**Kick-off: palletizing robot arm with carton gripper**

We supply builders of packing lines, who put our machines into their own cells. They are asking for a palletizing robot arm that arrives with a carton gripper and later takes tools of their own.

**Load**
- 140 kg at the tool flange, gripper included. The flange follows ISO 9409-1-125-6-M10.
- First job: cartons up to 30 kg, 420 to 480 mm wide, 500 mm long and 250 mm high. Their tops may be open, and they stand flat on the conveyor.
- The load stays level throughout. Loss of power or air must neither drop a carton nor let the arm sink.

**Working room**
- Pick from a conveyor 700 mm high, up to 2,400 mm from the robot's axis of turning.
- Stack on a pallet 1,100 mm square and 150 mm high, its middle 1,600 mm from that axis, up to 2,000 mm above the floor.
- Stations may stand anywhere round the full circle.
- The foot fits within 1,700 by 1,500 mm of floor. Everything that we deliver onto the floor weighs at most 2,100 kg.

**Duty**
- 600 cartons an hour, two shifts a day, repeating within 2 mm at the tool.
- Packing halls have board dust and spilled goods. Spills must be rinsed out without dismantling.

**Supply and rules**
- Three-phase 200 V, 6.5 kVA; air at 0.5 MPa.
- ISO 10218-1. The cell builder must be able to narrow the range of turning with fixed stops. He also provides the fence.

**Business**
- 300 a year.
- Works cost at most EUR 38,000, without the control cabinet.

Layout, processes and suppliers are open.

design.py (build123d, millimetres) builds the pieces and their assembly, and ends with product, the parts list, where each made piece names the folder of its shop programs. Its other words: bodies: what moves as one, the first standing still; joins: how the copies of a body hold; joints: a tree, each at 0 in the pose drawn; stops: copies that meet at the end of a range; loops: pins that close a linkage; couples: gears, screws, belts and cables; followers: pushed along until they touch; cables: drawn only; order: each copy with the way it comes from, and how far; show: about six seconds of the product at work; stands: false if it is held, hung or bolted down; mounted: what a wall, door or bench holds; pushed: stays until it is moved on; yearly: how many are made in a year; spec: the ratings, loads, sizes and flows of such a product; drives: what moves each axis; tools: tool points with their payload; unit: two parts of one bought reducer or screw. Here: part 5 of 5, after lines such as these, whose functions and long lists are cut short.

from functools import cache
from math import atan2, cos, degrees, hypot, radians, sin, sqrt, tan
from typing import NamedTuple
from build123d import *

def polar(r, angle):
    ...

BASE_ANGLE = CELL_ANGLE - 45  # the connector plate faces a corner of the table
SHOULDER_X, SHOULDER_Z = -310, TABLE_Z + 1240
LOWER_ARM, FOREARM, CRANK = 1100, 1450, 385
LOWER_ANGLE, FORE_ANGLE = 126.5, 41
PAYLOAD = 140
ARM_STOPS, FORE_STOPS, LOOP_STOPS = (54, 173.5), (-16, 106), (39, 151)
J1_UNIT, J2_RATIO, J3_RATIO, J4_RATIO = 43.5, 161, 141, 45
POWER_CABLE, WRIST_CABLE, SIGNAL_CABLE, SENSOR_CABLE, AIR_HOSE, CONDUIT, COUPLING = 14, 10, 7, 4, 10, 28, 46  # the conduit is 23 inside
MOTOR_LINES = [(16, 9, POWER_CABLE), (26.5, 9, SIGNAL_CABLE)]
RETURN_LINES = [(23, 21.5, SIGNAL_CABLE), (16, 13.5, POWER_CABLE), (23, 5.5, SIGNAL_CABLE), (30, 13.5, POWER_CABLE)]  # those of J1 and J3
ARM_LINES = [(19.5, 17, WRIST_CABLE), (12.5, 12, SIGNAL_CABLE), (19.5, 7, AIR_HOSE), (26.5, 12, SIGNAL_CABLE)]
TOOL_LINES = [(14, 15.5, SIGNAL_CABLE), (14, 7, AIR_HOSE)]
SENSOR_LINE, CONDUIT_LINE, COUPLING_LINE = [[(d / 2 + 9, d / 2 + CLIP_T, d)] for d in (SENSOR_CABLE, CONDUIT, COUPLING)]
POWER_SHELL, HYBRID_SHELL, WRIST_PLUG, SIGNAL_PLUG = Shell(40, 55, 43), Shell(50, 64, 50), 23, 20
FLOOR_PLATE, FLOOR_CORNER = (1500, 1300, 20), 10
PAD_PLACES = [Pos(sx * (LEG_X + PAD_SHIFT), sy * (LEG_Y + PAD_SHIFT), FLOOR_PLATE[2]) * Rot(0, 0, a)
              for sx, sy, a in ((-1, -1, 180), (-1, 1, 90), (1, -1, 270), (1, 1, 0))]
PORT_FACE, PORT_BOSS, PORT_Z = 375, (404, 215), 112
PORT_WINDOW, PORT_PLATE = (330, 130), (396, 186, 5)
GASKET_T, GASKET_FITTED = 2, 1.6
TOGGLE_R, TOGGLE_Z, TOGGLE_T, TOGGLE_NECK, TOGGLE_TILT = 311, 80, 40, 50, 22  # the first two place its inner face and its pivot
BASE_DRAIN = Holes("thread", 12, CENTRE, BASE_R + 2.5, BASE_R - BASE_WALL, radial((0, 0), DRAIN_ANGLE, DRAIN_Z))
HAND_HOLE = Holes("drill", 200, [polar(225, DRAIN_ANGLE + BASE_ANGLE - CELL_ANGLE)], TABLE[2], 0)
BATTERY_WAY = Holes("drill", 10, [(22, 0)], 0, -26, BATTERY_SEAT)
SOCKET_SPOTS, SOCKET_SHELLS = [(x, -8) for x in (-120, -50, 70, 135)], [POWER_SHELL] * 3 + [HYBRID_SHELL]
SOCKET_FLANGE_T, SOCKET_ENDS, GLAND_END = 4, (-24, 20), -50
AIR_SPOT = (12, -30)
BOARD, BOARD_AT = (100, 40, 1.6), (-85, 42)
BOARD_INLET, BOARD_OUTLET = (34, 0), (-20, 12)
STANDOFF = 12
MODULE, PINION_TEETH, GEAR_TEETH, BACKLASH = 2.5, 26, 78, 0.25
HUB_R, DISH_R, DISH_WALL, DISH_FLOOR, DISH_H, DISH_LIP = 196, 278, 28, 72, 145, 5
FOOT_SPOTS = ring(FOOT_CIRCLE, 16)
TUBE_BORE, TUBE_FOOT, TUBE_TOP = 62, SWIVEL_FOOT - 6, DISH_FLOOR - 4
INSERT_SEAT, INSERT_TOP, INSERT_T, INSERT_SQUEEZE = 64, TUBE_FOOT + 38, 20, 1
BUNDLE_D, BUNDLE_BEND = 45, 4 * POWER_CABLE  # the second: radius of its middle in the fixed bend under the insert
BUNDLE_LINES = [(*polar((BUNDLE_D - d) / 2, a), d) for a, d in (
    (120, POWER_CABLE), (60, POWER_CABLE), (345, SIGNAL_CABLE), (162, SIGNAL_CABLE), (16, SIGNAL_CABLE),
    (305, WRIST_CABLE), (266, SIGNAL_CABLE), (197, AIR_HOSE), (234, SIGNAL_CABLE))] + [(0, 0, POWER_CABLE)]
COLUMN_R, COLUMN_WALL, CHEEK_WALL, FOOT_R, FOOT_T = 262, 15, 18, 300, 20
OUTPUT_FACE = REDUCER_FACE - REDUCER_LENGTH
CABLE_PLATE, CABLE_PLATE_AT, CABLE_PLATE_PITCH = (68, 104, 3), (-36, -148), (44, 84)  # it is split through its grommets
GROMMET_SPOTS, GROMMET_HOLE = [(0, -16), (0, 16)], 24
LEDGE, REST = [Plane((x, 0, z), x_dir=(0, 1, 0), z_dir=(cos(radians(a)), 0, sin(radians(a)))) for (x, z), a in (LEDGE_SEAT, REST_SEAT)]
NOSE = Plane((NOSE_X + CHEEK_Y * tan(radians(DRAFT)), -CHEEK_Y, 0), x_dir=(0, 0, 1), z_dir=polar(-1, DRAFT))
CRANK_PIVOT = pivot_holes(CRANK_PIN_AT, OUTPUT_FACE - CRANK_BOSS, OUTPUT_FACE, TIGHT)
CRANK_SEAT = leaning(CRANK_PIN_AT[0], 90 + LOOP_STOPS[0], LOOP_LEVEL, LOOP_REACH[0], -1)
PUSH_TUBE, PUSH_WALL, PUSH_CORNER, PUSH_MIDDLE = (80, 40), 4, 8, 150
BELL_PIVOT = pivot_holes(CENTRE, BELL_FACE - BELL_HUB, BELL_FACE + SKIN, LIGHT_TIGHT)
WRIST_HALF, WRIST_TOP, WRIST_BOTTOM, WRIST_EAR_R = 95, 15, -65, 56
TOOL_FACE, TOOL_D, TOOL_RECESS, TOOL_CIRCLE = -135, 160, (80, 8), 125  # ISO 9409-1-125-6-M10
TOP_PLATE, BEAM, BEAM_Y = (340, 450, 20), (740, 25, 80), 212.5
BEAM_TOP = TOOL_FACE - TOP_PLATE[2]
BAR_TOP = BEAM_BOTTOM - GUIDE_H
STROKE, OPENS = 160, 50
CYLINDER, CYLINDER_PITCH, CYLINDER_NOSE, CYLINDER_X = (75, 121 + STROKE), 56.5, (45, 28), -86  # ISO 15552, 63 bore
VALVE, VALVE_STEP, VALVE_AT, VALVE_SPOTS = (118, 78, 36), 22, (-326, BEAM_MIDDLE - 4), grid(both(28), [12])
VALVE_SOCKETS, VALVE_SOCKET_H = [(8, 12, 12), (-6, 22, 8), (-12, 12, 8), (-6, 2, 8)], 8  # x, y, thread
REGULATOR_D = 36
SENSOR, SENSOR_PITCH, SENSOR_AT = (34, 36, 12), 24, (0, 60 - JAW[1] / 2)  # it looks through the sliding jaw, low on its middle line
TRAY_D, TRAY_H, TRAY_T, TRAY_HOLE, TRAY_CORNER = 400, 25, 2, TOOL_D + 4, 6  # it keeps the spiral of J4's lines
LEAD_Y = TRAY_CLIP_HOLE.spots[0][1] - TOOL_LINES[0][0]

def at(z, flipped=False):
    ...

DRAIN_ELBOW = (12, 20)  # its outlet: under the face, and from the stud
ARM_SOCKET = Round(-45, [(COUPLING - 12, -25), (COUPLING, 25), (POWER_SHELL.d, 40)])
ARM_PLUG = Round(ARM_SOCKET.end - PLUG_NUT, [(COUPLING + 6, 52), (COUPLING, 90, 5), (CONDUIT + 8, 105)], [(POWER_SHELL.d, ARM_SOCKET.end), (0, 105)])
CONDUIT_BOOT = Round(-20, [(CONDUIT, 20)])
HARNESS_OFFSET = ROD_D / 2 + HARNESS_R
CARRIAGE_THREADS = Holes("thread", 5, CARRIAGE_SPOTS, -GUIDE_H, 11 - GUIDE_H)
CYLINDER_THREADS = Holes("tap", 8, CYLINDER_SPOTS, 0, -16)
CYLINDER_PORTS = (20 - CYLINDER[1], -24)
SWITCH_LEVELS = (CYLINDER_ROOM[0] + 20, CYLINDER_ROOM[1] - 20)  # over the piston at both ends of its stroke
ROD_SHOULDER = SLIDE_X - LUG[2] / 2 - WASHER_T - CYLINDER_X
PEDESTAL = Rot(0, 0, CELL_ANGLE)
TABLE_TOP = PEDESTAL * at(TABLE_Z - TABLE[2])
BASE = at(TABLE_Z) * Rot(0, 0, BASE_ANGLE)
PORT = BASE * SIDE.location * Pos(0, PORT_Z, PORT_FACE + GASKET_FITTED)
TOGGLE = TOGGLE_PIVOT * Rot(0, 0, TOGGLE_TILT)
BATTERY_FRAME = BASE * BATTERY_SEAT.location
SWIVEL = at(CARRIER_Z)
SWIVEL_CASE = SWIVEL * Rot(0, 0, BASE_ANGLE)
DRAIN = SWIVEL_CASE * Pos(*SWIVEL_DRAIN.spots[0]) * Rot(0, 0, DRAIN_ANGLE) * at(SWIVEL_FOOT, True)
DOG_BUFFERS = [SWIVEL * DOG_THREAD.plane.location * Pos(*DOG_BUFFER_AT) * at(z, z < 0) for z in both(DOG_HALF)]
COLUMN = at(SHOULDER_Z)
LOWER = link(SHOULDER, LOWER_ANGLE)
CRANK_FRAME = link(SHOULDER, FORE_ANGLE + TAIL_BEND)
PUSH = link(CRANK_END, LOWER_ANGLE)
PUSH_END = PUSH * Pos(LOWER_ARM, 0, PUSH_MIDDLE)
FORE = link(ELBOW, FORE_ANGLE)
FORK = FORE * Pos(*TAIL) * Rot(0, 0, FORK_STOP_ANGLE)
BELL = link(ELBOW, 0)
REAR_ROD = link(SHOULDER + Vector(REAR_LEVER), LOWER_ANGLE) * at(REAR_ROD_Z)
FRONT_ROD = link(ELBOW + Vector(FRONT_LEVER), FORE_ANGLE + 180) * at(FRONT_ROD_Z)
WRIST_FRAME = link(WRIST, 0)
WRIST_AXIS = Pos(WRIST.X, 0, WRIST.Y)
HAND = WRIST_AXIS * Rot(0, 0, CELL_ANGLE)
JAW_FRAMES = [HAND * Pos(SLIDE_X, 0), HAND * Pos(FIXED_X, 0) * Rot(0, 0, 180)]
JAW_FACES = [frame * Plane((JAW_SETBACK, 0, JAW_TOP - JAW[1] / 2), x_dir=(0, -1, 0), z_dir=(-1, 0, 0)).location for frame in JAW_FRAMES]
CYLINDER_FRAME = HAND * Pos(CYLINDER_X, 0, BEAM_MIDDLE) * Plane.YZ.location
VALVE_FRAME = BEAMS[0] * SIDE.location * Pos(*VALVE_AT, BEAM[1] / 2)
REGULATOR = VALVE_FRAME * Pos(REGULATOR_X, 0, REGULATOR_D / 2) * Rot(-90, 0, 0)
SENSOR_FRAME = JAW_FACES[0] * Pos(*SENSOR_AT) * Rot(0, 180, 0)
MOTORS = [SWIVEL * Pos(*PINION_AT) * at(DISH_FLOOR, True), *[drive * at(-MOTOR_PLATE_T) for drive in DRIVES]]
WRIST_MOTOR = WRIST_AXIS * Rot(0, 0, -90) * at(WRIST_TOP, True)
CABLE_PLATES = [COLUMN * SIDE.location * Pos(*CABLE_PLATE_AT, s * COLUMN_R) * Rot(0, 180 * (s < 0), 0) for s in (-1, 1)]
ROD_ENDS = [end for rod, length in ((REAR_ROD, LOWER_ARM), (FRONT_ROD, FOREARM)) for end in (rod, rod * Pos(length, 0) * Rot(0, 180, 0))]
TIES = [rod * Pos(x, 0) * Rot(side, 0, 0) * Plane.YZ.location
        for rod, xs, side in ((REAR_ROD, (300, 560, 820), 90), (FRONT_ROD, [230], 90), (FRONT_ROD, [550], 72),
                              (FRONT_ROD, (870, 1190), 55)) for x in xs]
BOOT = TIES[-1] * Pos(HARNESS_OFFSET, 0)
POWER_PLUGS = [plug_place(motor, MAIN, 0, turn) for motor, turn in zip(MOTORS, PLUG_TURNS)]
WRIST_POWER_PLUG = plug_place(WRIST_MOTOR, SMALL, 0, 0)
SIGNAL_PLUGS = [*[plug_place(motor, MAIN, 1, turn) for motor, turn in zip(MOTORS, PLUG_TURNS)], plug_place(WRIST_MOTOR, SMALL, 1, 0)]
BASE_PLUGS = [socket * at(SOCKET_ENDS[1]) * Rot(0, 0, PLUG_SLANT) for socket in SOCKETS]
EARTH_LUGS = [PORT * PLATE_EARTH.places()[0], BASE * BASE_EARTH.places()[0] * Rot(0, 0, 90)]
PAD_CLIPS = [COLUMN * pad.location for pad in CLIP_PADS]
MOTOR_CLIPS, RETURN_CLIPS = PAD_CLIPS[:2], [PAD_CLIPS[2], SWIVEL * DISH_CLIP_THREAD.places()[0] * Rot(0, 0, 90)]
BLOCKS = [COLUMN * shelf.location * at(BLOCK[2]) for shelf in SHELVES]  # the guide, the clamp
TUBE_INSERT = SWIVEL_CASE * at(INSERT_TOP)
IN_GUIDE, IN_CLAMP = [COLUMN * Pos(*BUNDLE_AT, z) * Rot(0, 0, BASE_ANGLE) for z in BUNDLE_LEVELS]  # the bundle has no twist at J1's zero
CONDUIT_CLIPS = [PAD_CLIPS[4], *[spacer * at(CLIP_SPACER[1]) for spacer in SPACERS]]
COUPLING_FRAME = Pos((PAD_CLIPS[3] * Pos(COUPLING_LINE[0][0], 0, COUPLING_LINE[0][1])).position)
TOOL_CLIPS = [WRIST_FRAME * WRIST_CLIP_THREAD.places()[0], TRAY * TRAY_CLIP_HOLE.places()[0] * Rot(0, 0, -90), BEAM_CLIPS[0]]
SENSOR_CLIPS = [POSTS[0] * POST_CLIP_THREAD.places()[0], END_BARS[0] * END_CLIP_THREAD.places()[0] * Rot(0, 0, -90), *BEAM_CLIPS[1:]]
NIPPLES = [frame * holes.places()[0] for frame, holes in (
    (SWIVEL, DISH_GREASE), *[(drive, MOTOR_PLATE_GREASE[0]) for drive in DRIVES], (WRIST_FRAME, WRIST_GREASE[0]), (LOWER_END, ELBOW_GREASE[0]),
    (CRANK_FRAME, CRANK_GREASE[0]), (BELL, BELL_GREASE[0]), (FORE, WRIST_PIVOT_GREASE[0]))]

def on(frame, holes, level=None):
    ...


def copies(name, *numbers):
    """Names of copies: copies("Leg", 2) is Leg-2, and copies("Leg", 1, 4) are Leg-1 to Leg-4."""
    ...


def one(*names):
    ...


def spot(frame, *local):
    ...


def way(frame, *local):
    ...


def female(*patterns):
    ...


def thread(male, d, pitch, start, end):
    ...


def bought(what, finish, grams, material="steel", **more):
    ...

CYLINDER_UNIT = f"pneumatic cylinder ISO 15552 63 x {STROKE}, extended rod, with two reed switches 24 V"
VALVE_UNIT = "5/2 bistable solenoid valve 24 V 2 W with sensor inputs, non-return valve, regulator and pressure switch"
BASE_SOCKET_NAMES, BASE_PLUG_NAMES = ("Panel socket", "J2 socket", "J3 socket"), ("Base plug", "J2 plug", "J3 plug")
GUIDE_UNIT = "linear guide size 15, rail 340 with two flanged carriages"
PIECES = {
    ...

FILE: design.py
    "Cylinder barrel": bought(CYLINDER_UNIT, "aluminium", 1700, "aluminium", threads=female(CYLINDER_THREADS)),
    "Cylinder rod": bought(CYLINDER_UNIT, "chrome", 1300, threads=thread(True, 16, 1.5, ROD_SHOULDER + 32, ROD_SHOULDER)),
    "Shut switch": bought(CYLINDER_UNIT, "black plastic", 2, "PA6"), "Open switch": bought(CYLINDER_UNIT, "black plastic", 2, "PA6"),
    "Guide rail": bought(GUIDE_UNIT, "steel", 490), "Guide carriage": bought(GUIDE_UNIT, "steel", 170, threads=female(CARRIAGE_THREADS)),
    "Valve block": bought(VALVE_UNIT, "white paint", 520, "aluminium"), "Regulator": bought(VALVE_UNIT, "black plastic", 110, "PA6"),
    "Regulator knob": bought(VALVE_UNIT, "white plastic", 15, "PA6"),
    "Carton sensor": bought("photoelectric sensor 24 V PNP, with background suppression", "white plastic", 20, "PBT-GF30"),
}

MOTOR_FIXED = ("case", "stator", "brake", "encoder")


def motor(prefix, k, parts=MOTOR_FIXED):
    return [f"{prefix} {part}-{k}" for part in parts]


def rod_pin(k):
    return [f"Rod pin-{k}", f"Rod spacer-{k}", f"Rod washer-{k}", f"Rod nut-{k}", *copies("Rod bearing inner ring", 2 * k - 1, 2 * k)]


def rod_eyes(k):
    return [*copies("Rod eye", k, k + 1), *copies("Rod circlip", k, k + 1), *copies("Rod bearing outer ring", 2 * k - 1, 2 * k + 2)]


def pivot_outside(k):
    return [*copies("Pivot bearing cup", 2 * k - 1, 2 * k), f"Pivot seal-{k}", CAP_NAMES[k - 1], *copies("Cap screw", 4 * k - 3, 4 * k),
            f"Grease nipple-{k + 5}"]


def pivot_inside(k):
    return [*copies("Pivot bearing cone", 2 * k - 1, 2 * k), f"Pivot locknut-{k}"]


def on_carrier(k):
    return [f"Outer carrier O-ring-{k}", f"Inner carrier O-ring-{k}", f"Carrier dowel-{k}"]


def grommets(k):
    return [f"Power grommet-{k}", f"Signal grommet-{k}"]


def jaw(k, post):
    return [f"Jaw plate-{k}", f"Jaw pad-{k}", *copies(post, 1, 2), *copies("Post screw", 6 * k - 5, 6 * k), *copies("Jaw screw", 6 * k - 5, 6 * k)]


CAP_NAMES = copies("Pivot cap", 1, 2) + copies("Wrist cap", 1, 2)
BODIES = {
    "base": ["Base-1"],
    "toggle": one("Swivel toggle"),
    "column": [*one("Column", "Turntable", "Swivel reducer carrier", "Swivel O-ring", "Tube seal", "Rod anchor"),
               *one("Arm buffer", "Stop buffer", "Nose buffer", "Grease plug", "Tube collar", "Clamp insert"),
               *copies("Dog buffer", 1, 2), *copies("Horn buffer", 1, 2),
               *copies("Turntable screw", 1, 10), *copies("Column bolt", 1, 16), *copies("Column dowel", 1, 2),
               *motor("Motor", 1), *motor("Motor", 2), *motor("Motor", 3), *copies("Motor screw", 1, 12), *copies("Power plug", 1, 3),
               *copies("Signal plug", 1, 3), *copies("Grease nipple", 1, 3), *copies("Eye bolt", 1, 4),
               *copies("Cable plate", 1, 4), *copies("Cable plate screw", 1, 8), *copies("Power grommet", 1, 2), *copies("Signal grommet", 1, 2),
               *copies("Column clip", 1, 2), *copies("Harness clip", 1, 2), *one("Coupling clip", "Conduit clip", "Arm socket", "Arm plug"),
               *copies("Clip screw", 1, 6),
               *copies("Bundle guide", 1, 2), *copies("Bundle clamp", 1, 2), *copies("Block cover", 1, 2), *copies("Block screw", 1, 4),
               *copies("Shoulder reducer case", 1, 2), *copies("Shoulder main bearing", 1, 4),
               *copies("Plate O-ring", 1, 2), *copies("Motor plate", 1, 2), *copies("Input seal", 1, 2), *copies("Ring screw", 1, 40),
               *copies("Anchor dowel", 1, 2), *copies("Anchor screw", 1, 2), *rod_pin(1)],
    "centre gear": [*one("Swivel reducer input", "Centre gear"), *copies("Gear screw", 1, 6)],
    "J1 rotor": one("Motor rotor", "Motor key", "Swivel pinion", "Pinion washer", "Pinion screw"),
    "J2 rotor": ["Motor rotor-2", "Motor key-2", "Shoulder input gear-1", "Input screw-1"],
    "J3 rotor": ["Motor rotor-3", "Motor key-3", "Shoulder input gear-2", "Input screw-2"],
    "lower arm": [*one("Arm tube", "Shoulder hub", "Elbow boss", "Stop lug", "Rest lug", "Shoulder reducer carrier", "Crank bearing outer ring",
                       "Elbow seal", "Elbow retainer"), "Pivot seal-4", "Grease nipple-5", "Grease plug-2", *on_carrier(1),
                  *copies("Carrier screw", 1, 9), *copies("Elbow bearing cup", 1, 2), *copies("Retainer screw", 1, 6)],
    "crank": [*one("Crank", "Crank bearing inner ring", "Crank buffer"), "Shoulder reducer carrier-2", *copies("Carrier screw", 10, 18), *on_carrier(2),
              *pivot_outside(1), "Grease plug-3"],
    "push link": [*one("Push tail", "Push tube", "Push eye", "Crank pin", "Counterweight", "Eye bearing outer ring", "Eye circlip"),
                  *copies("Crank pin screw", 1, 8), *copies("Weight dowel", 1, 2), *copies("Weight screw", 1, 4), *pivot_inside(1)],
    "forearm": [*one("Forearm", "Elbow shaft", "Elbow locknut", "Elbow cover", "Cover screw", "Fork pin", "Fork sleeve", "Eye bearing inner ring"),
                *one("Elbow sleeve", "Fork stop", "Fork stop dowel", "Fork locknut"), "Stop buffer-2",
                *copies("Forearm cover", 1, 2), *copies("Forearm cover screw", 1, 4),
                *copies("Shaft screw", 1, 8), *copies("Fork pin screw", 1, 4), *copies("Elbow bearing cone", 1, 2), *pivot_inside(2),
                *pivot_outside(3)],
    "bell crank": ["Bell crank-1", *pivot_outside(2), *rod_pin(2), *rod_pin(3), *copies("Clip spacer", 1, 2), *copies("Conduit clip", 2, 3),
                   *copies("Spacer screw", 1, 2)],
    "rear rod": ["Rear rod-1", *rod_eyes(1), *copies("Harness tie", 1, 3)],
    "front rod": ["Front rod-1", *rod_eyes(3), *copies("Harness tie", 4, 7), "Conduit boot-1"],
    "wrist": [*one("Wrist housing", "Wrist pin", "Wrist seal", "Wrist reducer case"), *motor("Wrist motor", 1), *copies("Wrist pin screw", 1, 8),
              *copies("Wrist main bearing", 1, 2), *copies("Wrist case screw", 1, 8),
              *copies("Wrist motor screw", 1, 4), "Wrist power plug-1", "Signal plug-4", "Wrist cap-2", *copies("Cap screw", 13, 16), *pivot_inside(3),
              *rod_pin(4), "Wrist O-ring-1", "Grease nipple-4", "Wrist clip-1", "Clip screw-7"],
    "J4 rotor": one("Wrist motor rotor", "Wrist motor key", "Wrist input gear", "Wrist input screw"),
    "gripper": [*one("Tool flange", "Wrist reducer carrier", "Centring ring", "Tool dowel", "Top plate", "Cylinder mount", "Cylinder barrel",
                     "Shut switch", "Open switch", "Fixed bar", "Valve block", "Regulator", "Regulator knob", "Flange dowel", "Cable tray"),
                *copies("Tray screw", 1, 4), "Outlet O-ring-1", "Grease plug-4", *copies("Wrist clip", 2, 3), *copies("Sensor clip", 2, 5),
                *copies("Flange screw", 1, 6), *copies("Tool screw", 1, 6), *copies("Top screw", 1, 10), *copies("Side beam", 1, 2),
                *copies("End bar", 1, 2), *copies("End screw", 1, 8),
                *copies("Cylinder screw", 1, 4), *copies("Guide rail", 1, 2), *copies("Rail screw", 1, 12), *copies("Jaw spacer", 1, 2),
                *copies("Fixed bar screw", 1, 4), *copies("Valve screw", 1, 2), *jaw(2, "Fixed post"), *copies("Clip screw", 8, 9),
                *copies("Clip screw", 11, 14)],
    "sliding jaw": [*one("Slide bar", "Drive lug", "Cylinder rod", "Cylinder washer", "Cylinder nut", "Carton sensor"),
                    *copies("Guide carriage", 1, 4), *copies("Carriage screw", 1, 16), *copies("Lug screw", 1, 2), *copies("Sensor screw", 1, 2),
                    *jaw(1, "Slide post"), "Sensor clip-1", "Clip screw-10"],
}


def joined(kind, *pairs):
    return [[a, b, kind] for first, b in pairs for a in ([first] if isinstance(first, str) else first)]


JOINS = [
    # MAG welds, made in jigs: fillets on pedestal and lugs, and full-penetration butt welds at the ends of the arm's tube, the push tube and the rods.
    # The links are then stress-relieved, bored and painted. The beads are not drawn
    *joined("weld", *zip(copies("Foot pad", 1, 4), copies("Leg", 1, 4)), (copies("Leg", 1, 4), "Table top-1"), (["Leg-1", "Leg-3"], "Long rail-1"),
            (["Leg-2", "Leg-4"], "Long rail-2"),
            (["Leg-1", "Leg-2"], "Short rail-1"), (["Leg-3", "Leg-4"], "Short rail-2"), (one("Shoulder hub", "Elbow boss", "Stop lug"), "Arm tube-1"),
            ("Rest lug-1", "Shoulder hub-1"), (one("Push tail", "Push eye"), "Push tube-1"),
            (copies("Rod eye", 1, 2), "Rear rod-1"), (copies("Rod eye", 3, 4), "Front rod-1")),
    *joined("press", (copies("Base dowel", 1, 2), "Table top-1"), (copies("Column dowel", 1, 2), "Turntable-1"),
            (copies("Anchor dowel", 1, 2), "Column-1"), (copies("Weight dowel", 1, 2), "Counterweight-1"),
            ("Tool dowel-1", "Tool flange-1"), ("Tube seal-1", "Turntable-1"), *zip(copies("Input seal", 1, 2), copies("Motor plate", 1, 2)),
            ("Elbow seal-1", "Elbow boss-1"), ("Wrist seal-1", "Wrist housing-1"),
            *zip(copies("Pivot seal", 1, 4), one("Crank", "Bell crank", "Forearm", "Elbow retainer")), ("Crank bearing inner ring-1", "Crank-1"),
            *zip(copies("Carrier dowel", 1, 2), copies("Shoulder reducer carrier", 1, 2)), ("Flange dowel-1", "Wrist reducer carrier-1"),
            ("Fork stop dowel-1", "Fork stop-1"),
            ("Tube collar-1", "Turntable-1"), ("Tube insert-1", "Cable tube-1"),
            (copies("Elbow bearing cup", 1, 2), "Elbow boss-1"), ("Eye bearing outer ring-1", "Push eye-1"),
            *[(copies("Pivot bearing cup", 2 * k + 1, 2 * k + 2), housing) for k, housing in enumerate(one("Crank", "Bell crank", "Forearm"))],
            *[(copies("Rod bearing outer ring", 2 * k - 1, 2 * k), f"Rod eye-{k}") for k in range(1, 5)]),
    *joined("snap", ("Eye circlip-1", "Push eye-1"), *zip(copies("Rod circlip", 1, 4), copies("Rod eye", 1, 4)),
            ("Tube liner-1", "Cable tube-1")),
    *joined("tie", (copies("Harness tie", 1, 3), "Rear rod-1"), (copies("Harness tie", 4, 7), "Front rod-1"),
            ("Harness tie-7", "Conduit boot-1")),
    *joined("clamp", ("Coupling clip-1", "Arm socket-1"), (copies("Bundle clamp", 1, 2), "Clamp insert-1")),
    *joined("glue", *zip(copies("Jaw pad", 1, 2), copies("Jaw plate", 1, 2))),
]

UP, DOWN, NEAR, FAR = [0, 0, 1], [0, 0, -1], [0, -1, 0], [0, 1, 0]


def hinge(name, on_body, moves, frame, **more):
    return {"name": name, "type": "hinge", "on": on_body, "moves": moves, "at": spot(frame), "axis": way(frame, 0, 0, 1), **more}


# J2 and J3 limit each other: the controller keeps the angle between lower arm and crank within 40 to 150 degrees, inside the loop's buffers.
# With this gripper it also stops the forearm at -10, and keeps the jaws 50 above the floor and all of the gripper 50 off column, base and table.
# The ranges below are those of each axis alone, as LOWER_ANGLE and FORE_ANGLE
LOWER_LIMITS, FORE_LIMITS = (55, 172.5), (-15, 105)
JOINTS = [
    hinge("J1", "base", "column", SWIVEL, range=[-180, 180]),
    hinge("J2", "column", "lower arm", LOWER * at(-OUTPUT_FACE), range=[a - LOWER_ANGLE for a in LOWER_LIMITS], after={"J3": -12}),
    hinge("J3", "column", "crank", CRANK_FRAME * at(OUTPUT_FACE), range=[a - FORE_ANGLE for a in FORE_LIMITS]),
    hinge("elbow", "lower arm", "forearm", FORE),
    hinge("crank pin", "crank", "push link", PUSH * at(CRANK_PIVOT.collar)),
    hinge("bell pivot", "forearm", "bell crank", BELL * at(BELL_PIVOT.collar)),
    hinge("rear rod pivot", "column", "rear rod", REAR_ROD),
    hinge("front rod pivot", "bell crank", "front rod", FRONT_ROD),
    hinge("wrist pitch", "forearm", "wrist", WRIST_FRAME * at(PUSH_MIDDLE)),
    hinge("J4", "wrist", "gripper", HAND * at(WRIST_BOTTOM), range=[-220, 220]),
    {"name": "clamp", "type": "slide", "on": "gripper", "moves": "sliding jaw", "at": spot(JAW_FRAMES[0], 0, 0, BAR_TOP), "axis": way(HAND, 1, 0, 0),
     "range": [OPENS - STROKE, OPENS]},
    hinge("J1 toggle", "base", "toggle", TOGGLE * at(TOGGLE_T / 2), range=[-2 * TOGGLE_TILT, 0]),
    hinge("J1 input", "column", "centre gear", SWIVEL),
    hinge("J1 motor", "column", "J1 rotor", MOTORS[0]),
    hinge("J2 motor", "column", "J2 rotor", MOTORS[1]),
    hinge("J3 motor", "column", "J3 rotor", MOTORS[2] * at(0, True)),
    hinge("J4 motor", "wrist", "J4 rotor", WRIST_MOTOR * at(0, True)),
]


def put(what, side=None, travel=60):
    return {"put": [what] if isinstance(what, str) else what, **({"from": side, "travel": travel} if side else {})}


def put_round(what, *moves):
    return {"put": what, "path": [[round(v, 2) for v in move] for move in moves]}


def group(name, *steps):
    return {"group": name, "steps": list(steps)}


def clipped(name, k, frame, travel=60):
    """A clip and its screw."""
    return [put(copy, way(frame, 0, 0, 1), travel) for copy in (name, f"Clip screw-{k}")]


def blocks_on(name, k, *inside):
    """The bundle's guide or clamp is shut round it, and screwed to its shelf through the rear opening."""
    side = way(BLOCKS[k - 1], 0, 0, 1)
    return [*[put(copy, side) for copy in (f"{name}-1", *inside, f"{name}-2", f"Block cover-{k}")],
            put(copies("Block screw", 2 * k - 1, 2 * k), side, 100)]


def cups_in(k, side):
    """A pivot's outer cup from the cap's side; from the other its inner bearing and its seal."""
    other = [-v for v in side]
    return [put(f"Pivot bearing cup-{2 * k}", side), *[put(f"Pivot bearing {ring}-{2 * k - 1}", other) for ring in ("cup", "cone")],
            put(f"Pivot seal-{k}", other, 30), put(f"Grease nipple-{k + 5}", way(NIPPLES[k + 4], 0, 0, 1), 20)]


def pivot_shut(k, side):
    """Once the pin is through: the outer cone, the nut that sets the pair, and the cap."""
    return [put(f"Pivot bearing cone-{2 * k}", side), put(f"Pivot locknut-{k}", side, 30), put(CAP_NAMES[k - 1], side, 30),
            put(copies("Cap screw", 4 * k - 3, 4 * k), side, 30)]


def rod_group(name, frame, k):
    sides = {n: way(ROD_ENDS[n - 1], 0, 0, 1) for n in (k, k + 1)}
    steps = [put(f"{name}-1"), put(f"Rod eye-{k}", way(frame, -1, 0, 0)), put(f"Rod eye-{k + 1}", way(frame, 1, 0, 0))]
    for n, side in sides.items():
        steps += [*[put([f"Rod bearing outer ring-{b}", f"Rod bearing inner ring-{b}"], side) for b in (2 * n - 1, 2 * n)],
                  put(f"Rod circlip-{n}", side), put(f"Rod spacer-{n}", [-v for v in side])]
    return group(name, *steps)


def rod_pinned(k):
    side, other = way(ROD_ENDS[k - 1], 0, 0, 1), way(ROD_ENDS[k - 1], 0, 0, -1)
    return [put(f"Rod pin-{k}", side, 100), put(f"Rod washer-{k}", other, 35), put(f"Rod nut-{k}", other, 35)]


def motor_group(name, prefix, k, rotor, *on_shaft):
    return group(name, put(motor(prefix, k, MOTOR_FIXED + ("rotor",))), put(f"{prefix} key-{k}", way(rotor, 1, 0, 0), 20),
                 *[put(copy, way(rotor, 0, 0, 1), 90) for copy in on_shaft])


def shoulder_drive(k, side):
    """Reducer, plate and motor go in from outside."""
    reducer = [f"Shoulder reducer case-{k}", f"Shoulder reducer carrier-{k}", *copies("Shoulder main bearing", 2 * k - 1, 2 * k)]
    split = way(CABLE_PLATES[k - 1], -1, 0, 0)
    return [group(f"J{k + 1} reducer", put(reducer), put(on_carrier(k), [-v for v in side], 30)), put(f"@J{k + 1} reducer", side, 170),
            put(copies("Carrier screw", 9 * k - 8, 9 * k), side, 190),
            put(f"Plate O-ring-{k}", side), put(f"Motor plate-{k}", side), put(copies("Ring screw", 20 * k - 19, 20 * k), side, 90),
            put(f"Input seal-{k}", side), put(f"Grease nipple-{k + 1}", side, 20),
            motor_group(f"J{k + 1} motor", "Motor", k + 1, ROTORS[k], f"Shoulder input gear-{k}", f"Input screw-{k}"),
            put(f"@J{k + 1} motor", side, 130), put(copies("Motor screw", 4 * k + 1, 4 * k + 4), side, 200),
            put([f"Power plug-{k + 1}", f"Signal plug-{k + 1}"], DOWN, 20),
            group(f"J{k + 1} cable plate", put(f"Cable plate-{2 * k - 1}"), put(grommets(k), split, 30), put(f"Cable plate-{2 * k}", split, 30)),
            put(f"@J{k + 1} cable plate", side), put(copies("Cable plate screw", 4 * k - 3, 4 * k), side, 20)]


def jaw_group(k, bar, post, on_bar=(), on_plate=()):
    face = way(JAW_FACES[k - 1], 0, 0, 1)
    return group(f"jaw {k}", put(bar), put(copies(post, 1, 2), DOWN), put(copies("Post screw", 6 * k - 5, 6 * k), UP), *on_bar,
                 put(f"Jaw plate-{k}", face, 80), put(copies("Jaw screw", 6 * k - 5, 6 * k), face), put(f"Jaw pad-{k}", face, 80), *on_plate)


ROTORS = [frame * Rot(0, 0, -180 / PINION_TEETH) for frame in MOTORS]
PORT_OUT, PORT_IN, HAND_X, HAND_NEAR = way(PORT, 0, 0, 1), way(PORT, 0, 0, -1), way(HAND, 1, 0, 0), way(HAND, 0, -1, 0)
ORDER = [
    put("Floor plate-1"), put(copies("Floor anchor", 1, 4), UP),
    group("pedestal", put("Table top-1"), put(copies("Leg", 1, 4), DOWN), put(copies("Long rail", 1, 2) + copies("Short rail", 1, 2), DOWN, 320),
          put(copies("Foot pad", 1, 4), DOWN)),
    put("@pedestal", UP), *[put_round(copies(name, 3 * k + 1, 3 * k + 3), (0, 0, 45), way(PEDESTAL * pad, 500, 0, 0))
                            for k, pad in enumerate(PAD_PLACES) for name in ("Pad washer", "Pad bolt")],
    put(copies("Base dowel", 1, 2), UP), put("Base-1", UP), put(copies("Base screw", 1, 8), UP, 300),
    *[put(copy, way(TOGGLE, 0, 0, 1)) for copy in one("Swivel toggle", "Toggle washer", "Toggle screw")],
    put("Drain fitting-1", way(BASE, *BASE_DRAIN.out)), put("Battery pack-1", way(BATTERY_FRAME, 0, 0, 1)),
    put(copies("Battery screw", 1, 2), way(BATTERY_FRAME, 0, 0, 1)),
    group("swivel reducer", put(one("Swivel reducer case", "Swivel reducer carrier", "Swivel reducer input") + copies("Swivel main bearing", 1, 2)),
          put("Tube O-ring-1", DOWN), put("Cable tube-1", DOWN, 210), put(copies("Tube screw", 1, 4), DOWN),
          put("Drain elbow-1", DOWN)),
    put("@swivel reducer", UP, 240), put(copies("Swivel case screw", 1, 16), UP, 200),
    put("Centre gear-1", UP, 100),
    put(copies("Gear screw", 1, 6), UP, 100), put("Swivel O-ring-1", UP, 100),
    group("turntable", put("Turntable-1"), put(copies("Column dowel", 1, 2), UP)),
    put("@turntable", UP, 120), put(copies("Turntable screw", 1, 10), UP, 180), put("Tube seal-1", UP, 100),
    put("Tube liner-1", UP, 180), put("Tube collar-1", UP, 100), put(one("Grease nipple", "Grease plug"), UP, 100),
    *clipped("Harness clip-2", 6, RETURN_CLIPS[1], 100),
    *[put(f"Dog buffer-{k + 1}", way(place, 0, 0, 1), 20) for k, place in enumerate(DOG_BUFFERS)],
    motor_group("J1 motor", "Motor", 1, ROTORS[0], "Swivel pinion-1", "Pinion washer-1", "Pinion screw-1"), put("@J1 motor", UP, 160),
    put(copies("Motor screw", 1, 4), UP, 220), put(one("Power plug", "Signal plug"), NEAR, 15),
    put("Column-1", UP, 150),
    *[put_round([f"Column bolt-{k + 1}"], (0, 0, 43), (2 * x, 2 * y, 0)) for k, (x, y) in enumerate(FOOT_SPOTS)],
    group("coupling", put("Arm socket-1"), put("Coupling clip-1", DOWN), put("Arm plug-1", UP, 20)),
    *[step for k, name in enumerate((*copies("Column clip", 1, 2), "Harness clip-1", "@coupling", "Conduit clip-1"))
      for step in clipped(name, k + 1, PAD_CLIPS[k])],
    put_round(["Tube insert-1"], (0, 0, -65), way(TABLE_TOP, *HAND_HOLE.spots[0], 0), (0, 0, -80)),
    put("Hand hole cover-1", DOWN), put(copies("Hand hole screw", 1, 4), DOWN),
    *blocks_on("Bundle guide", 1), *blocks_on("Bundle clamp", 2, "Clamp insert-1"),
    put(copies("Eye bolt", 1, 2), UP), put("Arm buffer-1", list(LEDGE.z_dir)), put("Stop buffer-1", list(REST.z_dir)),
    put("Horn buffer-1", list(REST.z_dir)), put("Horn buffer-2", list(LEDGE.z_dir)), put("Nose buffer-1", list(NOSE.z_dir)),
    put(copies("Anchor dowel", 1, 2), UP), put("Rod anchor-1", UP), put(copies("Anchor screw", 1, 2), UP),
    group("lower arm", put("Arm tube-1"), put("Shoulder hub-1", way(LOWER, -1, 0, 0)), put("Elbow boss-1", way(LOWER, 1, 0, 0)),
          put("Stop lug-1", way(LOWER, 0, 1, 0)), put("Rest lug-1", way(LOWER, -0.8, -0.6, 0)),
          *[put(copy, NEAR) for copy in one("Elbow bearing cup", "Elbow bearing cone", "Elbow seal", "Elbow sleeve")],
          put("Elbow bearing cup-2", FAR), put("Grease nipple-5", way(LOWER, 1, 0, 0), 20), put("Grease plug-2", way(LOWER, -1, 0, 0), 20),
          group("crank", put("Crank-1"), put(one("Crank bearing outer ring", "Crank bearing inner ring"), FAR), *cups_in(1, FAR),
                put("Crank buffer-1", way(CRANK_FRAME, *CRANK_SEAT.z_dir)), put("Grease plug-3", way(CRANK_FRAME, -1, 0, 0), 20)),
          put("@crank", NEAR)),
    put("@lower arm", UP, 400), *shoulder_drive(1, FAR), *shoulder_drive(2, NEAR),
    group("push link", put("Push tube-1"), put("Push tail-1", way(PUSH, -1, 0, 0)), put("Push eye-1", way(PUSH, 1, 0, 0)),
          put(one("Eye bearing outer ring", "Eye bearing inner ring"), NEAR), put("Eye circlip-1", NEAR),
          put("Crank pin-1", FAR), put(copies("Crank pin screw", 1, 8), NEAR)),
    put("@push link", NEAR, 200), *pivot_shut(1, FAR),
    group("forearm", put("Forearm-1"), put(copies("Forearm cover", 1, 2), FAR), put(copies("Forearm cover screw", 1, 4), FAR), *cups_in(3, NEAR)),
    put("@forearm", way(PUSH, 1, 0, 0), 250), put("Elbow shaft-1", NEAR, 400), put(copies("Shaft screw", 1, 8), NEAR), put("Elbow cover-1", NEAR),
    put("Cover screw-1", NEAR), put("Elbow bearing cone-2", FAR, 150), put("Elbow locknut-1", FAR, 120),
    put("Elbow retainer-1", FAR, 110), put(copies("Retainer screw", 1, 6), FAR), put("Pivot seal-4", FAR, 90),
    put("Fork pin-1", NEAR, 220), put(copies("Fork pin screw", 1, 4), NEAR), put("Fork sleeve-1", FAR, 160),
    group("fork stop", put("Fork stop-1"), put("Fork stop dowel-1", NEAR), put("Stop buffer-2", way(FORK, 1, 0, 0))), put("@fork stop", FAR, 140),
    put("Fork locknut-1", FAR),
    group("weight", put("Counterweight-1"), put(copies("Weight dowel", 1, 2), NEAR)), put("@weight", FAR, 420),
    put(copies("Weight screw", 1, 4), NEAR), put(copies("Eye bolt", 3, 4), UP),

    group("bell crank", put("Bell crank-1"), *cups_in(2, FAR), put(copies("Clip spacer", 1, 2), NEAR),
          put(copies("Conduit clip", 2, 3), NEAR), put(copies("Spacer screw", 1, 2), NEAR, 80)),
    put("@bell crank", FAR, 80), *pivot_shut(2, FAR),
    group("wrist", put("Wrist housing-1"), put("Wrist pin-1", NEAR), put(copies("Wrist pin screw", 1, 8), NEAR), put("Wrist cap-2", FAR),
          put(copies("Cap screw", 13, 16), FAR), put("Grease nipple-4", FAR), *clipped("Wrist clip-1", 7, TOOL_CLIPS[0]),
          put("Wrist seal-1", UP, 80),
          group("J4 reducer", put(one("Wrist reducer case", "Wrist reducer carrier") + copies("Wrist main bearing", 1, 2)),
                put("Wrist O-ring-1", UP), put(one("Flange dowel", "Outlet O-ring"), DOWN)), put("@J4 reducer", DOWN),
          put(copies("Wrist case screw", 1, 8), DOWN), put("Tool flange-1", DOWN), put(copies("Flange screw", 1, 6), DOWN),
          put("Grease plug-4", way(HAND, -1, 0, 0), 20),
          motor_group("J4 motor", "Wrist motor", 1, WRIST_MOTOR, "Wrist input gear-1", "Wrist input screw-1"), put("@J4 motor", UP, 150),
          put(copies("Wrist motor screw", 1, 4), UP, 170), put(["Wrist power plug-1", "Signal plug-4"], [-1, 0, 0], 20)),
    put("@wrist", FAR, 130), *pivot_shut(3, NEAR),
    rod_group("Rear rod", REAR_ROD, 1), put("@Rear rod", way(REAR_ROD, 0, -1, 0), 150), *rod_pinned(1), *rod_pinned(2),
    rod_group("Front rod", FRONT_ROD, 3), put("@Front rod", way(FRONT_ROD, 0, -1, 0), 150), *rod_pinned(3), *rod_pinned(4),
    group("gripper", put("Top plate-1"), put(copies("Side beam", 1, 2), DOWN), *clipped("Wrist clip-3", 9, TOOL_CLIPS[2]),
          *[step for k in (3, 4, 5) for step in clipped(f"Sensor clip-{k}", k + 9, SENSOR_CLIPS[k - 1])],
          group("cylinder", put(one("Cylinder barrel", "Cylinder rod", "Shut switch", "Open switch")), put("Cylinder mount-1", HAND_X, 360),
                put(copies("Cylinder screw", 1, 4), HAND_X)),
          put("@cylinder", DOWN, 100), put(copies("Top screw", 1, 10), UP), put(copies("Guide rail", 1, 2), DOWN),
          put(copies("Rail screw", 1, 12), DOWN),
          jaw_group(1, "Slide bar-1", "Slide post",
                    [put("Drive lug-1", UP), put(copies("Lug screw", 1, 2), DOWN), put(copies("Guide carriage", 1, 4), UP),
                     put(copies("Carriage screw", 1, 16), DOWN)],
                    [put("Carton sensor-1", HAND_X), put(copies("Sensor screw", 1, 2), HAND_X), *clipped("Sensor clip-1", 10, SENSOR_CLIPS[0])]),
          put("Cylinder washer-1", HAND_X), put("@jaw 1", HAND_X, 220), put("Cylinder nut-1", HAND_X),
          put(copies("Jaw spacer", 1, 2), DOWN), jaw_group(2, "Fixed bar-1", "Fixed post"),
          put("@jaw 2", DOWN), put(copies("Fixed bar screw", 1, 4), DOWN),
          put("End bar-1", HAND_X), put("End bar-2", [-v for v in HAND_X]), put(copies("End screw", 1, 4), HAND_X),
          put(copies("End screw", 5, 8), [-v for v in HAND_X]), *clipped("Sensor clip-2", 11, SENSOR_CLIPS[1]),
          put(one("Valve block", "Regulator", "Regulator knob"), HAND_NEAR), put(copies("Valve screw", 1, 2), HAND_NEAR), put("Centring ring-1", UP),
          put("Cable tray-1", UP), put(copies("Tray screw", 1, 4), UP), *clipped("Wrist clip-2", 8, TOOL_CLIPS[1])),
    put("Tool dowel-1", DOWN), put("@gripper", DOWN), put(copies("Tool screw", 1, 6), DOWN, 120),
    group("connector plate", put("Connector plate-1"), put(one(*BASE_SOCKET_NAMES, "Hybrid socket"), PORT_OUT),
          put(copies("Socket screw", 1, 16), PORT_OUT), put("Air bulkhead-1", PORT_OUT), put("Bulkhead nut-1", PORT_IN),
          put("Earth lug-1", PORT_IN), put("Earth screw-1", PORT_IN), put(copies("Board standoff", 1, 4), PORT_IN),
          put("Battery board-1", PORT_IN), put(copies("Board screw", 1, 4), PORT_IN)),
    put("Earth lug-2", PORT_OUT, 110), put("Earth screw-2", PORT_OUT, 110),
    put("Connector gasket-1", PORT_OUT), put("@connector plate", PORT_OUT), put(copies("Plate screw", 1, 8), PORT_OUT),
    put(one(*BASE_PLUG_NAMES, "Hybrid plug"), PORT_OUT), put("Conduit boot-1", way(BOOT, 1, 0, 0)),
    {"put": copies("Harness tie", 1, 7), "in_place": "tied"},
]


def lead(body, frame, *local, toward=None):
    """A point of a cable in a frame, and its direction there if that is fixed."""
    return body, Vector(spot(frame, *local)), toward and Vector(way(frame, *toward))


def leads(body, frame, *points):
    """Points (x, y, z[, direction]) of a cable in one frame."""
    return [lead(body, frame, *p[:3], toward=p[3] if len(p) > 3 else None) for p in points]


def cable(d, finish, *points):
    through = []
    for k, (body, place, fixed) in enumerate(points):
        chords = [(points[n + 1][1] - points[n][1]).normalized() for n in (k - 1, k) if 0 <= n < len(points) - 1]
        through.append([body, [round(v, 1) for v in place], [round(v, 3) for v in (fixed or sum(chords, Vector())).normalized()]])
    return {"d": d, "finish": finish, "through": through}


PLUS_X, MINUS_X = (1, 0, 0), (-1, 0, 0)
SHEATH, HOSE = "black rubber", "#8f8a86 plastic"
ON_TABLE = Rot(0, 0, BASE_ANGLE)
SOCKET_BACK, GLAND_BACK = PORT_PLATE[2] + SOCKET_ENDS[0], PORT_PLATE[2] + GLAND_END
POWER_PLUG = POWER_SHELL.d


def plug_mouth(body, plug, d, toward=MINUS_X):
    return lead(body, plug, 1.2 * d, 0, 0.7 * d, toward=toward)


LEAN_Z = TUBE_TOP - 38  # where the bundle begins to leave the axis
FLOOR_RUN = [SWIVEL * Rot(0, 0, a) * Pos(200, 0, DISH_FLOOR) * Rot(0, 0, 180) for a in (0, -40)]  # round the back of the turntable's floor


def up_the_swivel(socket, pin, k, back=GLAND_BACK):
    """From its gland behind the connector plate, under the reducer into the tube's insert; it twists from there to the column's clamp."""
    x, y, (tx, ty, _) = socket[0] + pin[0], PORT_Z + socket[1] + pin[1], BUNDLE_LINES[k]
    run, r = (Vector(tx, ty) - Vector(0.8 * x, -215)).normalized(), BUNDLE_BEND + ty
    return [*leads("base", BASE, (x, -PORT_FACE - GASKET_FITTED - back, y, FAR), (0.8 * x, -215, 30 + pin[1])),
            *leads("base", TUBE_INSERT, (tx - r * run.X, ty - r * run.Y, -INSERT_T - r, tuple(run)), (tx, ty, -INSERT_T, UP)),
            lead("base", SWIVEL_CASE, tx, ty, LEAN_Z, toward=UP), lead("column", IN_GUIDE, tx, ty, 0, toward=UP),
            lead("column", IN_CLAMP, tx, ty, INSERT_T / 2, toward=UP)]


def in_clip(body, clip, line, toward):
    """A cable's place in a P-clip; it runs through along the clip's y, up or down it, whichever is nearest to a direction."""
    along = Vector(way(clip, 0, 1, 0))
    return body, Vector(spot(clip, line[0], 0, line[1])), along if along.dot(Vector(toward)) > 0 else -along


def back_down(k, place, rise=0):
    """In an arch from the clamp, down the far wall, and under the counterweight's sweep to the clip on the turntable's floor."""
    line, start = RETURN_LINES[place], Vector(spot(IN_CLAMP, *BUNDLE_LINES[k][:2], INSERT_T / 2))
    on_wall = in_clip("column", RETURN_CLIPS[0], line, DOWN)
    span = Vector(on_wall[1].X - start.X, on_wall[1].Y - start.Y)
    return [*leads("column", Pos(start), (span.X / 2, span.Y / 2, span.length / 2 + rise, tuple(span)), (*span, DOWN)), on_wall,
            *[in_clip("column", frame, line, NEAR) for frame in FLOOR_RUN], in_clip("column", RETURN_CLIPS[1], line, MINUS_X)]


def to_shoulder(k, grommet, plug, shell):
    """Up the barrel's wall through a clip and the cheek, and round to the motor."""
    side, gx, gz = (1, -1)[k], CABLE_PLATE_AT[0], CABLE_PLATE_AT[1] + GROMMET_SPOTS[grommet][1]
    mouth, line = plug_mouth("column", plug, shell), MOTOR_LINES[grommet]
    across, d = line[0] - 20, line[2]
    return [in_clip("column", MOTOR_CLIPS[k], line, UP), *[lead("column", COLUMN, gx - 2 * across + 5, -210, -380, toward=UP)] * (side < 0),
            *leads("column", COLUMN, (gx, side * (COLUMN_R - 20 - 3 * d), gz - 3.4 * d - 14, UP),
                   (gx, side * (COLUMN_R - 14), gz, (0, side, 0)), (gx, side * (COLUMN_R + 10), gz, (0, side, 0)),
                   (gx - 100, mouth[1].Y - side * 18, (gz + mouth[1].Z - SHOULDER_Z) / 2 + 8)), mouth]


def in_bundle(k):
    """Where one of the arm's four lines lies from their middle."""
    return [line - sum(all_lines) / 4 for line, all_lines in zip(ARM_LINES[k][:2], zip(*ARM_LINES))]


def to_coupling(k):
    """On from the clamp into the arm's socket."""
    u, v = in_bundle(k)
    return in_clip("column", at(ARM_SOCKET.start) * PAD_CLIPS[3], (COUPLING_LINE[0][0] + u, COUPLING_LINE[0][1] + v), UP)


def along_the_arm():
    """The conduit: from its plug along both rods in their ties, and over the elbow in the bell crank's two clips.

    It passes each rod's pin in a short free bend close to the pin's axis, which is long enough at any angle of J2 and J3."""
    tied = [lead("rear rod" if k < 3 else "front rod", tie, HARNESS_OFFSET, 0, 0, toward=UP) for k, tie in enumerate(TIES[:-1])]
    return [lead("column", COUPLING_FRAME, 0, 0, ARM_PLUG.end, toward=UP), in_clip("column", CONDUIT_CLIPS[0], CONDUIT_LINE[0], UP),
            *leads("column", COLUMN, (-70, 150, -70)), lead("rear rod", REAR_ROD, 0, -30, 62), *tied[:3],
            lead("rear rod", REAR_ROD, LOWER_ARM - 110, -44, 80),
            *[in_clip("bell crank", clip, CONDUIT_LINE[0], MINUS_X) for clip in CONDUIT_CLIPS[1:]],
            lead("front rod", FRONT_ROD, 66, -37, 52), *tied[3:],
            lead("front rod", BOOT, 0, 0, CONDUIT_BOOT.start, toward=UP)]


def from_boot(k):
    return lead("front rod", BOOT, *in_bundle(k), CONDUIT_BOOT.end, toward=UP)


def wrist_loop(plug, shell, first, *points):
    """On from the boot to the wrist motor, with the slack that the steepest forearm asks."""
    return [*leads("front rod", WRIST_AXIS, first), *leads("wrist", WRIST_AXIS, *points), plug_mouth("wrist", plug, shell)]


SPIRAL = (98, 158, 13)  # in the tray: first and last radius, and sixths of a turn; J4 winds it in to a mean radius of 100, and lets it out to 175


def round_the_wrist(k, *to_valve):
    """In a loop under the rod, down behind the wrist, in a flat spiral in the tray, and down through the slot to a clip inside the frame."""
    (first, last, steps), line = SPIRAL, TOOL_LINES[k]
    v, level = line[1] - 11, TOOL_FACE + TRAY_T + line[1]
    return [*leads("front rod", WRIST_AXIS, (-60, 84 + v, 222), (-122, 110 + v, 145)),
            *leads("wrist", WRIST_AXIS, (-112, 170 + v, 80), (-20, 175 + v, 70), (62, 122 + v, 52), (84, 99 + v, 0, DOWN)),
            in_clip("wrist", TOOL_CLIPS[0], line, DOWN), lead("wrist", WRIST_AXIS, *polar(122 + 1.2 * v, 34), level + 24),
            *leads("gripper", HAND, *[(*polar(first + (last - first) * n / steps, 60 * (steps - n) - 810), level) for n in range(steps)]),
            in_clip("gripper", TOOL_CLIPS[1], line, MINUS_X), lead("gripper", HAND, -14 - 0.8 * v, LEAD_Y, BEAM_TOP + 10 + 0.8 * v),
            in_clip("gripper", TOOL_CLIPS[2], line, MINUS_X), *to_valve]


def into_valve(k, *way_there):
    """Through the side beam to one of the sockets on the valve block's back."""
    x, y, _ = VALVE_SOCKETS[k]
    return leads("gripper", VALVE_FRAME, *way_there, (x, y, -BEAM[1], UP), (x, y, -VALVE_SOCKET_H, UP))


# Supply, all from the control cabinet (left out), which fuses each rail; its two-channel stop circuit, with the gate of the cell's fence in it,
# opens the drives' contactor and drops the brakes. The fence guards the linkage, which has no covers.
#   3 x 200 V, 6.5 kVA     servo drives J1, J2, J3 (25 A, 75 A peak; 4 mm2): sockets 1, 2, 3, each coded; J4 (9 A, 28 A peak; 1.5 mm2): socket 4
#                          one power cable a motor, for 90 degrees C; 4 mm2 bears 42 A alone and 29 A in the bundle
#   earth                  a core in each power cable to its motor's frame; a wire each from sockets 1 and 2 to the connector plate and the base
#   24 V, 4 A              the four brakes, each on its own output and a pair in its motor's power cable
#   5 V, 0.6 A             the four absolute encoders, to their drives' inputs: socket 4, one screened cable a motor
#   3.6 V, 0.2 mA          battery pack, through the fuse and diode of the battery board to socket 4; it keeps the encoders' count
#                          the board's capacitor carries them for 20 minutes while the pack is changed
#   24 V, 1 A              two valve coils on outputs; two cylinder switches, pressure switch and carton sensor on inputs: socket 4, tool cable
#                          J4's power, its encoder, the tool cable and the air go on from the column's coupling in one conduit
#   air, 0.5 MPa           bulkhead, 10 mm hose to the non-return valve and regulator, valve, 8 mm hoses to the cylinder
# All that passes J1 is made for a twist of +-360 degrees a metre: PUR robot cables with wrapped screens, and a PU hose. Between the two inserts,
# which are set to marks on them, the lines lie greased and untied in a loose wrap-round sleeve, which is not drawn
TRUNKING = (-425, -640, FLOOR_PLATE[2] + 15)  # where the cabinet's cables leave the floor plate
CABLES = [
    *[cable(20 if shell is HYBRID_SHELL else 18, "#4a4341 rubber", plug_mouth("base", plug, shell.d, PLUS_X),
            lead("base", plug, 1.2 * shell.d + 52, 0, 0.7 * shell.d + 52, toward=UP),
            *leads("base", ON_TABLE, *run, (TRUNKING[0] + 14 * k, TRUNKING[1] - 19 * k, TRUNKING[2], (-1, 0.3, -0.1))))
      for k, (plug, shell, run) in enumerate(zip(BASE_PLUGS, SOCKET_SHELLS, (
          [(-180, -585, 555), (-260, -630, 465), (-385, -630, 390), (-405, -630, 275), (-350, -640, 140)],
          [(-104, -625, 578), (-140, -680, 500), (-235, -665, 432), (-355, -660, 380), (-378, -655, 275), (-325, -662, 135)],
          [(10, -610, 590), (-5, -690, 515), (-85, -705, 320), (-255, -695, 150)],
          [(68, -570, 582), (48, -660, 515), (-55, -727, 315), (-235, -718, 135)])))],
    cable(10, HOSE, lead("base", PORT, *AIR_SPOT, PORT_PLATE[2] + 22, toward=UP),
          *leads("base", ON_TABLE, (-10, -500, 625), (-25, -655, 575), (-110, -675, 325), (-275, -672, 160),
                 (TRUNKING[0] + 56, TRUNKING[1] - 74, TRUNKING[2], (-1, 0.3, -0.1)))),
    cable(POWER_CABLE, SHEATH, *up_the_swivel(SOCKET_SPOTS[0], (0, 0), 0), *back_down(0, 3, 12), plug_mouth("column", POWER_PLUGS[0], POWER_PLUG)),
    cable(POWER_CABLE, SHEATH, *up_the_swivel(SOCKET_SPOTS[1], (0, 0), 9), *to_shoulder(0, 0, POWER_PLUGS[1], POWER_PLUG)),
    cable(POWER_CABLE, SHEATH, *up_the_swivel(SOCKET_SPOTS[2], (0, 0), 1), *back_down(1, 1), lead("column", SWIVEL, -28, -200, 155, toward=UP),
          *to_shoulder(1, 0, POWER_PLUGS[2], POWER_PLUG)),
    cable(SIGNAL_CABLE, SHEATH, *up_the_swivel(SOCKET_SPOTS[3], (10, -6), 2), *back_down(2, 0), lead("column", SWIVEL, -12, -150, 160),
          plug_mouth("column", SIGNAL_PLUGS[0], SIGNAL_PLUG)),
    cable(SIGNAL_CABLE, SHEATH, *up_the_swivel(SOCKET_SPOTS[3], (-10, -6), 3), *to_shoulder(0, 1, SIGNAL_PLUGS[1], SIGNAL_PLUG)),
    cable(SIGNAL_CABLE, SHEATH, *up_the_swivel(SOCKET_SPOTS[3], (0, -12), 4), *back_down(4, 2), lead("column", SWIVEL, -38, -194, 155, toward=UP),
          *to_shoulder(1, 1, SIGNAL_PLUGS[2], SIGNAL_PLUG)),
    cable(WRIST_CABLE, SHEATH, *up_the_swivel(SOCKET_SPOTS[3], (10, 6), 5), to_coupling(0)),
    cable(SIGNAL_CABLE, SHEATH, *up_the_swivel(SOCKET_SPOTS[3], (0, 12), 6), to_coupling(1)),
    cable(AIR_HOSE, SHEATH, *up_the_swivel(AIR_SPOT, (0, 0), 7, back=SOCKET_BACK + 4), to_coupling(2)),
    cable(SIGNAL_CABLE, SHEATH, *up_the_swivel(SOCKET_SPOTS[3], (-10, 6), 8), to_coupling(3)),
    cable(CONDUIT, SHEATH, *along_the_arm()),
    cable(WRIST_CABLE, SHEATH, from_boot(0),
          *wrist_loop(WRIST_POWER_PLUG, WRIST_PLUG, (-73, 66, 238), (-150, 7, 176), (-177, -53, 128), (-128, -70, 100))),
    cable(SIGNAL_CABLE, SHEATH, from_boot(3),
          *wrist_loop(SIGNAL_PLUGS[3], SIGNAL_PLUG, (-75, 76, 242), (-118, 12, 222), (-134, -39, 183), (-99, -57, 160))),
    cable(SIGNAL_CABLE, SHEATH, from_boot(1), *round_the_wrist(0, lead("gripper", HAND, -210, -160, -174), *into_valve(0, (48, 20, -62)))),
    cable(AIR_HOSE, SHEATH, from_boot(2),
          *round_the_wrist(1, lead("gripper", HAND, -205, -160, -194, toward=MINUS_X),
                           *leads("gripper", REGULATOR, (0, REGULATOR_D / 2 + BEAM[1] - 3, 0, NEAR), (0, REGULATOR_D / 2, 0, NEAR)))),
    *[cable(8, "#3f62b8 plastic", *leads("gripper", VALVE_FRAME, (x, -VALVE_STEP, 18, NEAR), (x, -48, -10, DOWN), (x, -46, -45)),
            *leads("gripper", CYLINDER_FRAME, (-110, 5, level), (-CYLINDER[0] / 2 - 18, 0, level, PLUS_X)))
      for x, level in zip((-38, -20), CYLINDER_PORTS)],
    *[cable(3, SHEATH, lead("gripper", CYLINDER_FRAME, -CYLINDER[0] / 2 - 1, 0, level, toward=MINUS_X),
            *into_valve(k, (VALVE_SOCKETS[k][0] + 12 * k, VALVE_SOCKETS[k][1], -110))) for k, level in zip((2, 1), SWITCH_LEVELS)],
    # The sensor's cable is clipped to the sliding jaw and to the end bar; only the loop between these two moves.
    cable(SENSOR_CABLE, SHEATH, lead("sliding jaw", SENSOR_FRAME, 0, SENSOR[1] - 10, SENSOR[2] / 2, toward=FAR),
          *leads("sliding jaw", JAW_FRAMES[0], (20, -45, -442), (50, -150, -428)), in_clip("sliding jaw", SENSOR_CLIPS[0], SENSOR_LINE[0], UP),
          lead("sliding jaw", JAW_FRAMES[0], 88, -184, -342), *leads("gripper", HAND, (440, -200, -328), (486, -205, -245), (448, -197, -168)),
          *[in_clip("gripper", clip, SENSOR_LINE[0], MINUS_X) for clip in SENSOR_CLIPS[1:]], *into_valve(3, (30, -12, -48))),
    *[cable(1.5, colour, *leads("base", BATTERY_FRAME, *[(BATTERY_WAY.spots[0][0], y, z, DOWN) for z in (0, BATTERY_WAY.end)]),
            *leads("base", BASE, *[(*polar(212, a), 70 + y) for a in range(125, 240, 35)]),
            *leads("base", PORT, (BOARD_AT[0], BOARD_AT[1] + y - 10, -60), (BOARD_AT[0] + BOARD_INLET[0], BOARD_AT[1] + y, -STANDOFF - 8, UP)))
      for y, colour in ((1.25, "red plastic"), (-1.25, "black plastic"))],
    cable(5, SHEATH, *leads("base", PORT, (BOARD_AT[0] + BOARD_OUTLET[0], BOARD_AT[1] - BOARD_OUTLET[1], -STANDOFF - 8, DOWN), (-40, 24, -62),
                            (100, 22, -62), (SOCKET_SPOTS[3][0], SOCKET_SPOTS[3][1] + 22.5, SOCKET_BACK, UP))),
    cable(10, HOSE, lead("base", DRAIN, DRAIN_ELBOW[1], 0, DRAIN_ELBOW[0], toward=PLUS_X), lead("base", on(BASE, BASE_DRAIN)[0], 0, 0, -36, toward=UP)),
    *[cable(4, "#9fbf2a plastic", lead("base", lug, 0, 15, 3, toward=FAR), *leads("base", PORT, *run, (x, y + 17.5, SOCKET_BACK, UP)))
      for lug, (x, y), run in zip(EARTH_LUGS, SOCKET_SPOTS, ([(110, 32, -50), (-80, 14, -52)], [(-30, 42, -80), (-50, 22, -62)]))],
]

product = {
    "name": "Four-axis palletizing robot with carton gripper",
    "yearly": 300,
    "pieces": PIECES,
    "bodies": BODIES,
    "joins": JOINS,
    "joints": JOINTS,
    "loops": [{"between": ["push link", "forearm"], "at": spot(PUSH_END), "axis": NEAR},
              {"between": ["rear rod", "bell crank"], "at": spot(ROD_ENDS[1]), "axis": NEAR},
              {"between": ["front rod", "wrist"], "at": spot(ROD_ENDS[3]), "axis": NEAR}],
    "couples": [{"follows": "J1 input", "drive": "J1", "ratio": J1_UNIT, "between": one("Swivel reducer input", "Swivel reducer carrier"),
                 "unit": True},
                {"follows": "J1 motor", "drive": "J1 input", "ratio": GEAR_TEETH / PINION_TEETH, "between": one("Swivel pinion", "Centre gear")},
                {"follows": "J2 motor", "drive": "J2", "ratio": J2_RATIO, "between": one("Shoulder input gear", "Shoulder reducer carrier"),
                 "unit": True},
                {"follows": "J3 motor", "drive": "J3", "ratio": J3_RATIO, "between": ["Shoulder input gear-2", "Shoulder reducer carrier-2"],
                 "unit": True},
                {"follows": "J4 motor", "drive": "J4", "ratio": J4_RATIO, "between": one("Wrist input gear", "Wrist reducer carrier"), "unit": True}],
    "stops": [*[{"joint": "clamp", "at": end, "between": one("Cylinder rod", "Cylinder barrel")} for end in (OPENS - STROKE, OPENS)],
              *[{"joint": "J1 toggle", "at": end, "between": one("Swivel toggle", "Base")} for end in (-2 * TOGGLE_TILT, 0)],
              {"joint": "J2", "at": ARM_STOPS[0] - LOWER_ANGLE, "between": one("Rest lug", "Stop buffer")},
              {"joint": "J2", "at": ARM_STOPS[1] - LOWER_ANGLE, "between": one("Stop lug", "Arm buffer")},
              *[{"joint": "J3", "at": stop - FORE_ANGLE, "between": ["Crank-1", f"Horn buffer-{k + 1}"]} for k, stop in enumerate(FORE_STOPS)]],
    "followers": [{"joint": "J1 toggle", "between": ["Swivel toggle-1", *copies("Dog buffer", 1, 2)], "pushed": True}],
    # Rated: the motor's torque through its gearing, at 80 %; peak: the lower of what motor and reducer give.
    # With the payload and the gripper, J2 holds 2950 N m and J3 2500 N m at most, wherever the controller lets the arm go.
    # The clamp's pads hold a carton of 30 kg at 1.8 g three times over.
    "drives": [{"joint": "J1", "by": motor("Motor", 1, ("stator", "rotor")), "rated": 2500, "peak": 7500, "speed": 135, "brake": True},
               {"joint": "J2", "by": motor("Motor", 2, ("stator", "rotor")), "rated": 3090, "peak": 7800, "speed": 110, "brake": True},
               {"joint": "J3", "by": motor("Motor", 3, ("stator", "rotor")), "rated": 2700, "peak": 7800, "speed": 125, "brake": True},
               {"joint": "J4", "by": motor("Wrist motor", 1, ("stator", "rotor")), "rated": 170, "peak": 500, "speed": 400, "brake": True},
               {"joint": "clamp", "by": one("Cylinder barrel", "Cylinder rod"), "rated": 1400, "peak": 1400, "speed": 300}],
    "tools": [{"on": "Tool flange-1", "at": spot(HAND, 0, 0, TOOL_FACE), "payload_kg": PAYLOAD}],  # the gripper counts toward it
    "cables": CABLES,
    "order": ORDER,
    "show": [{"move": {"J1": -70, "J4": 70, "J2": 8, "J3": 8, "clamp": OPENS}, "seconds": 1.3}, {"move": {"J2": 22, "J3": 24}, "seconds": 0.7},
             {"move": {"clamp": -60}, "seconds": 0.4},
             {"move": {"J2": -12, "J3": -12}, "seconds": 0.9}, {"move": {"J1": 25, "J4": -115, "J2": 8, "J3": -14}, "seconds": 1.3},
             {"move": {"J2": 34, "J3": 6}, "seconds": 0.8},
             {"move": {"clamp": OPENS}, "seconds": 0.3}, {"move": {"J1": 0, "J2": 0, "J3": 0, "J4": 0, "clamp": 0}, "seconds": 1}],
    "stands": False,
    "mounted": ["Floor plate-1", *copies("Floor anchor", 1, 4)],
    "spec": {"grams": 1250_000 + 580_000 + 50_000,  # the robot, and estimates for pedestal and gripper
             "volts": 200, "watts": 6500, "mates": [["Tool flange-1", f"PCD {TOOL_CIRCLE}"]]},
}
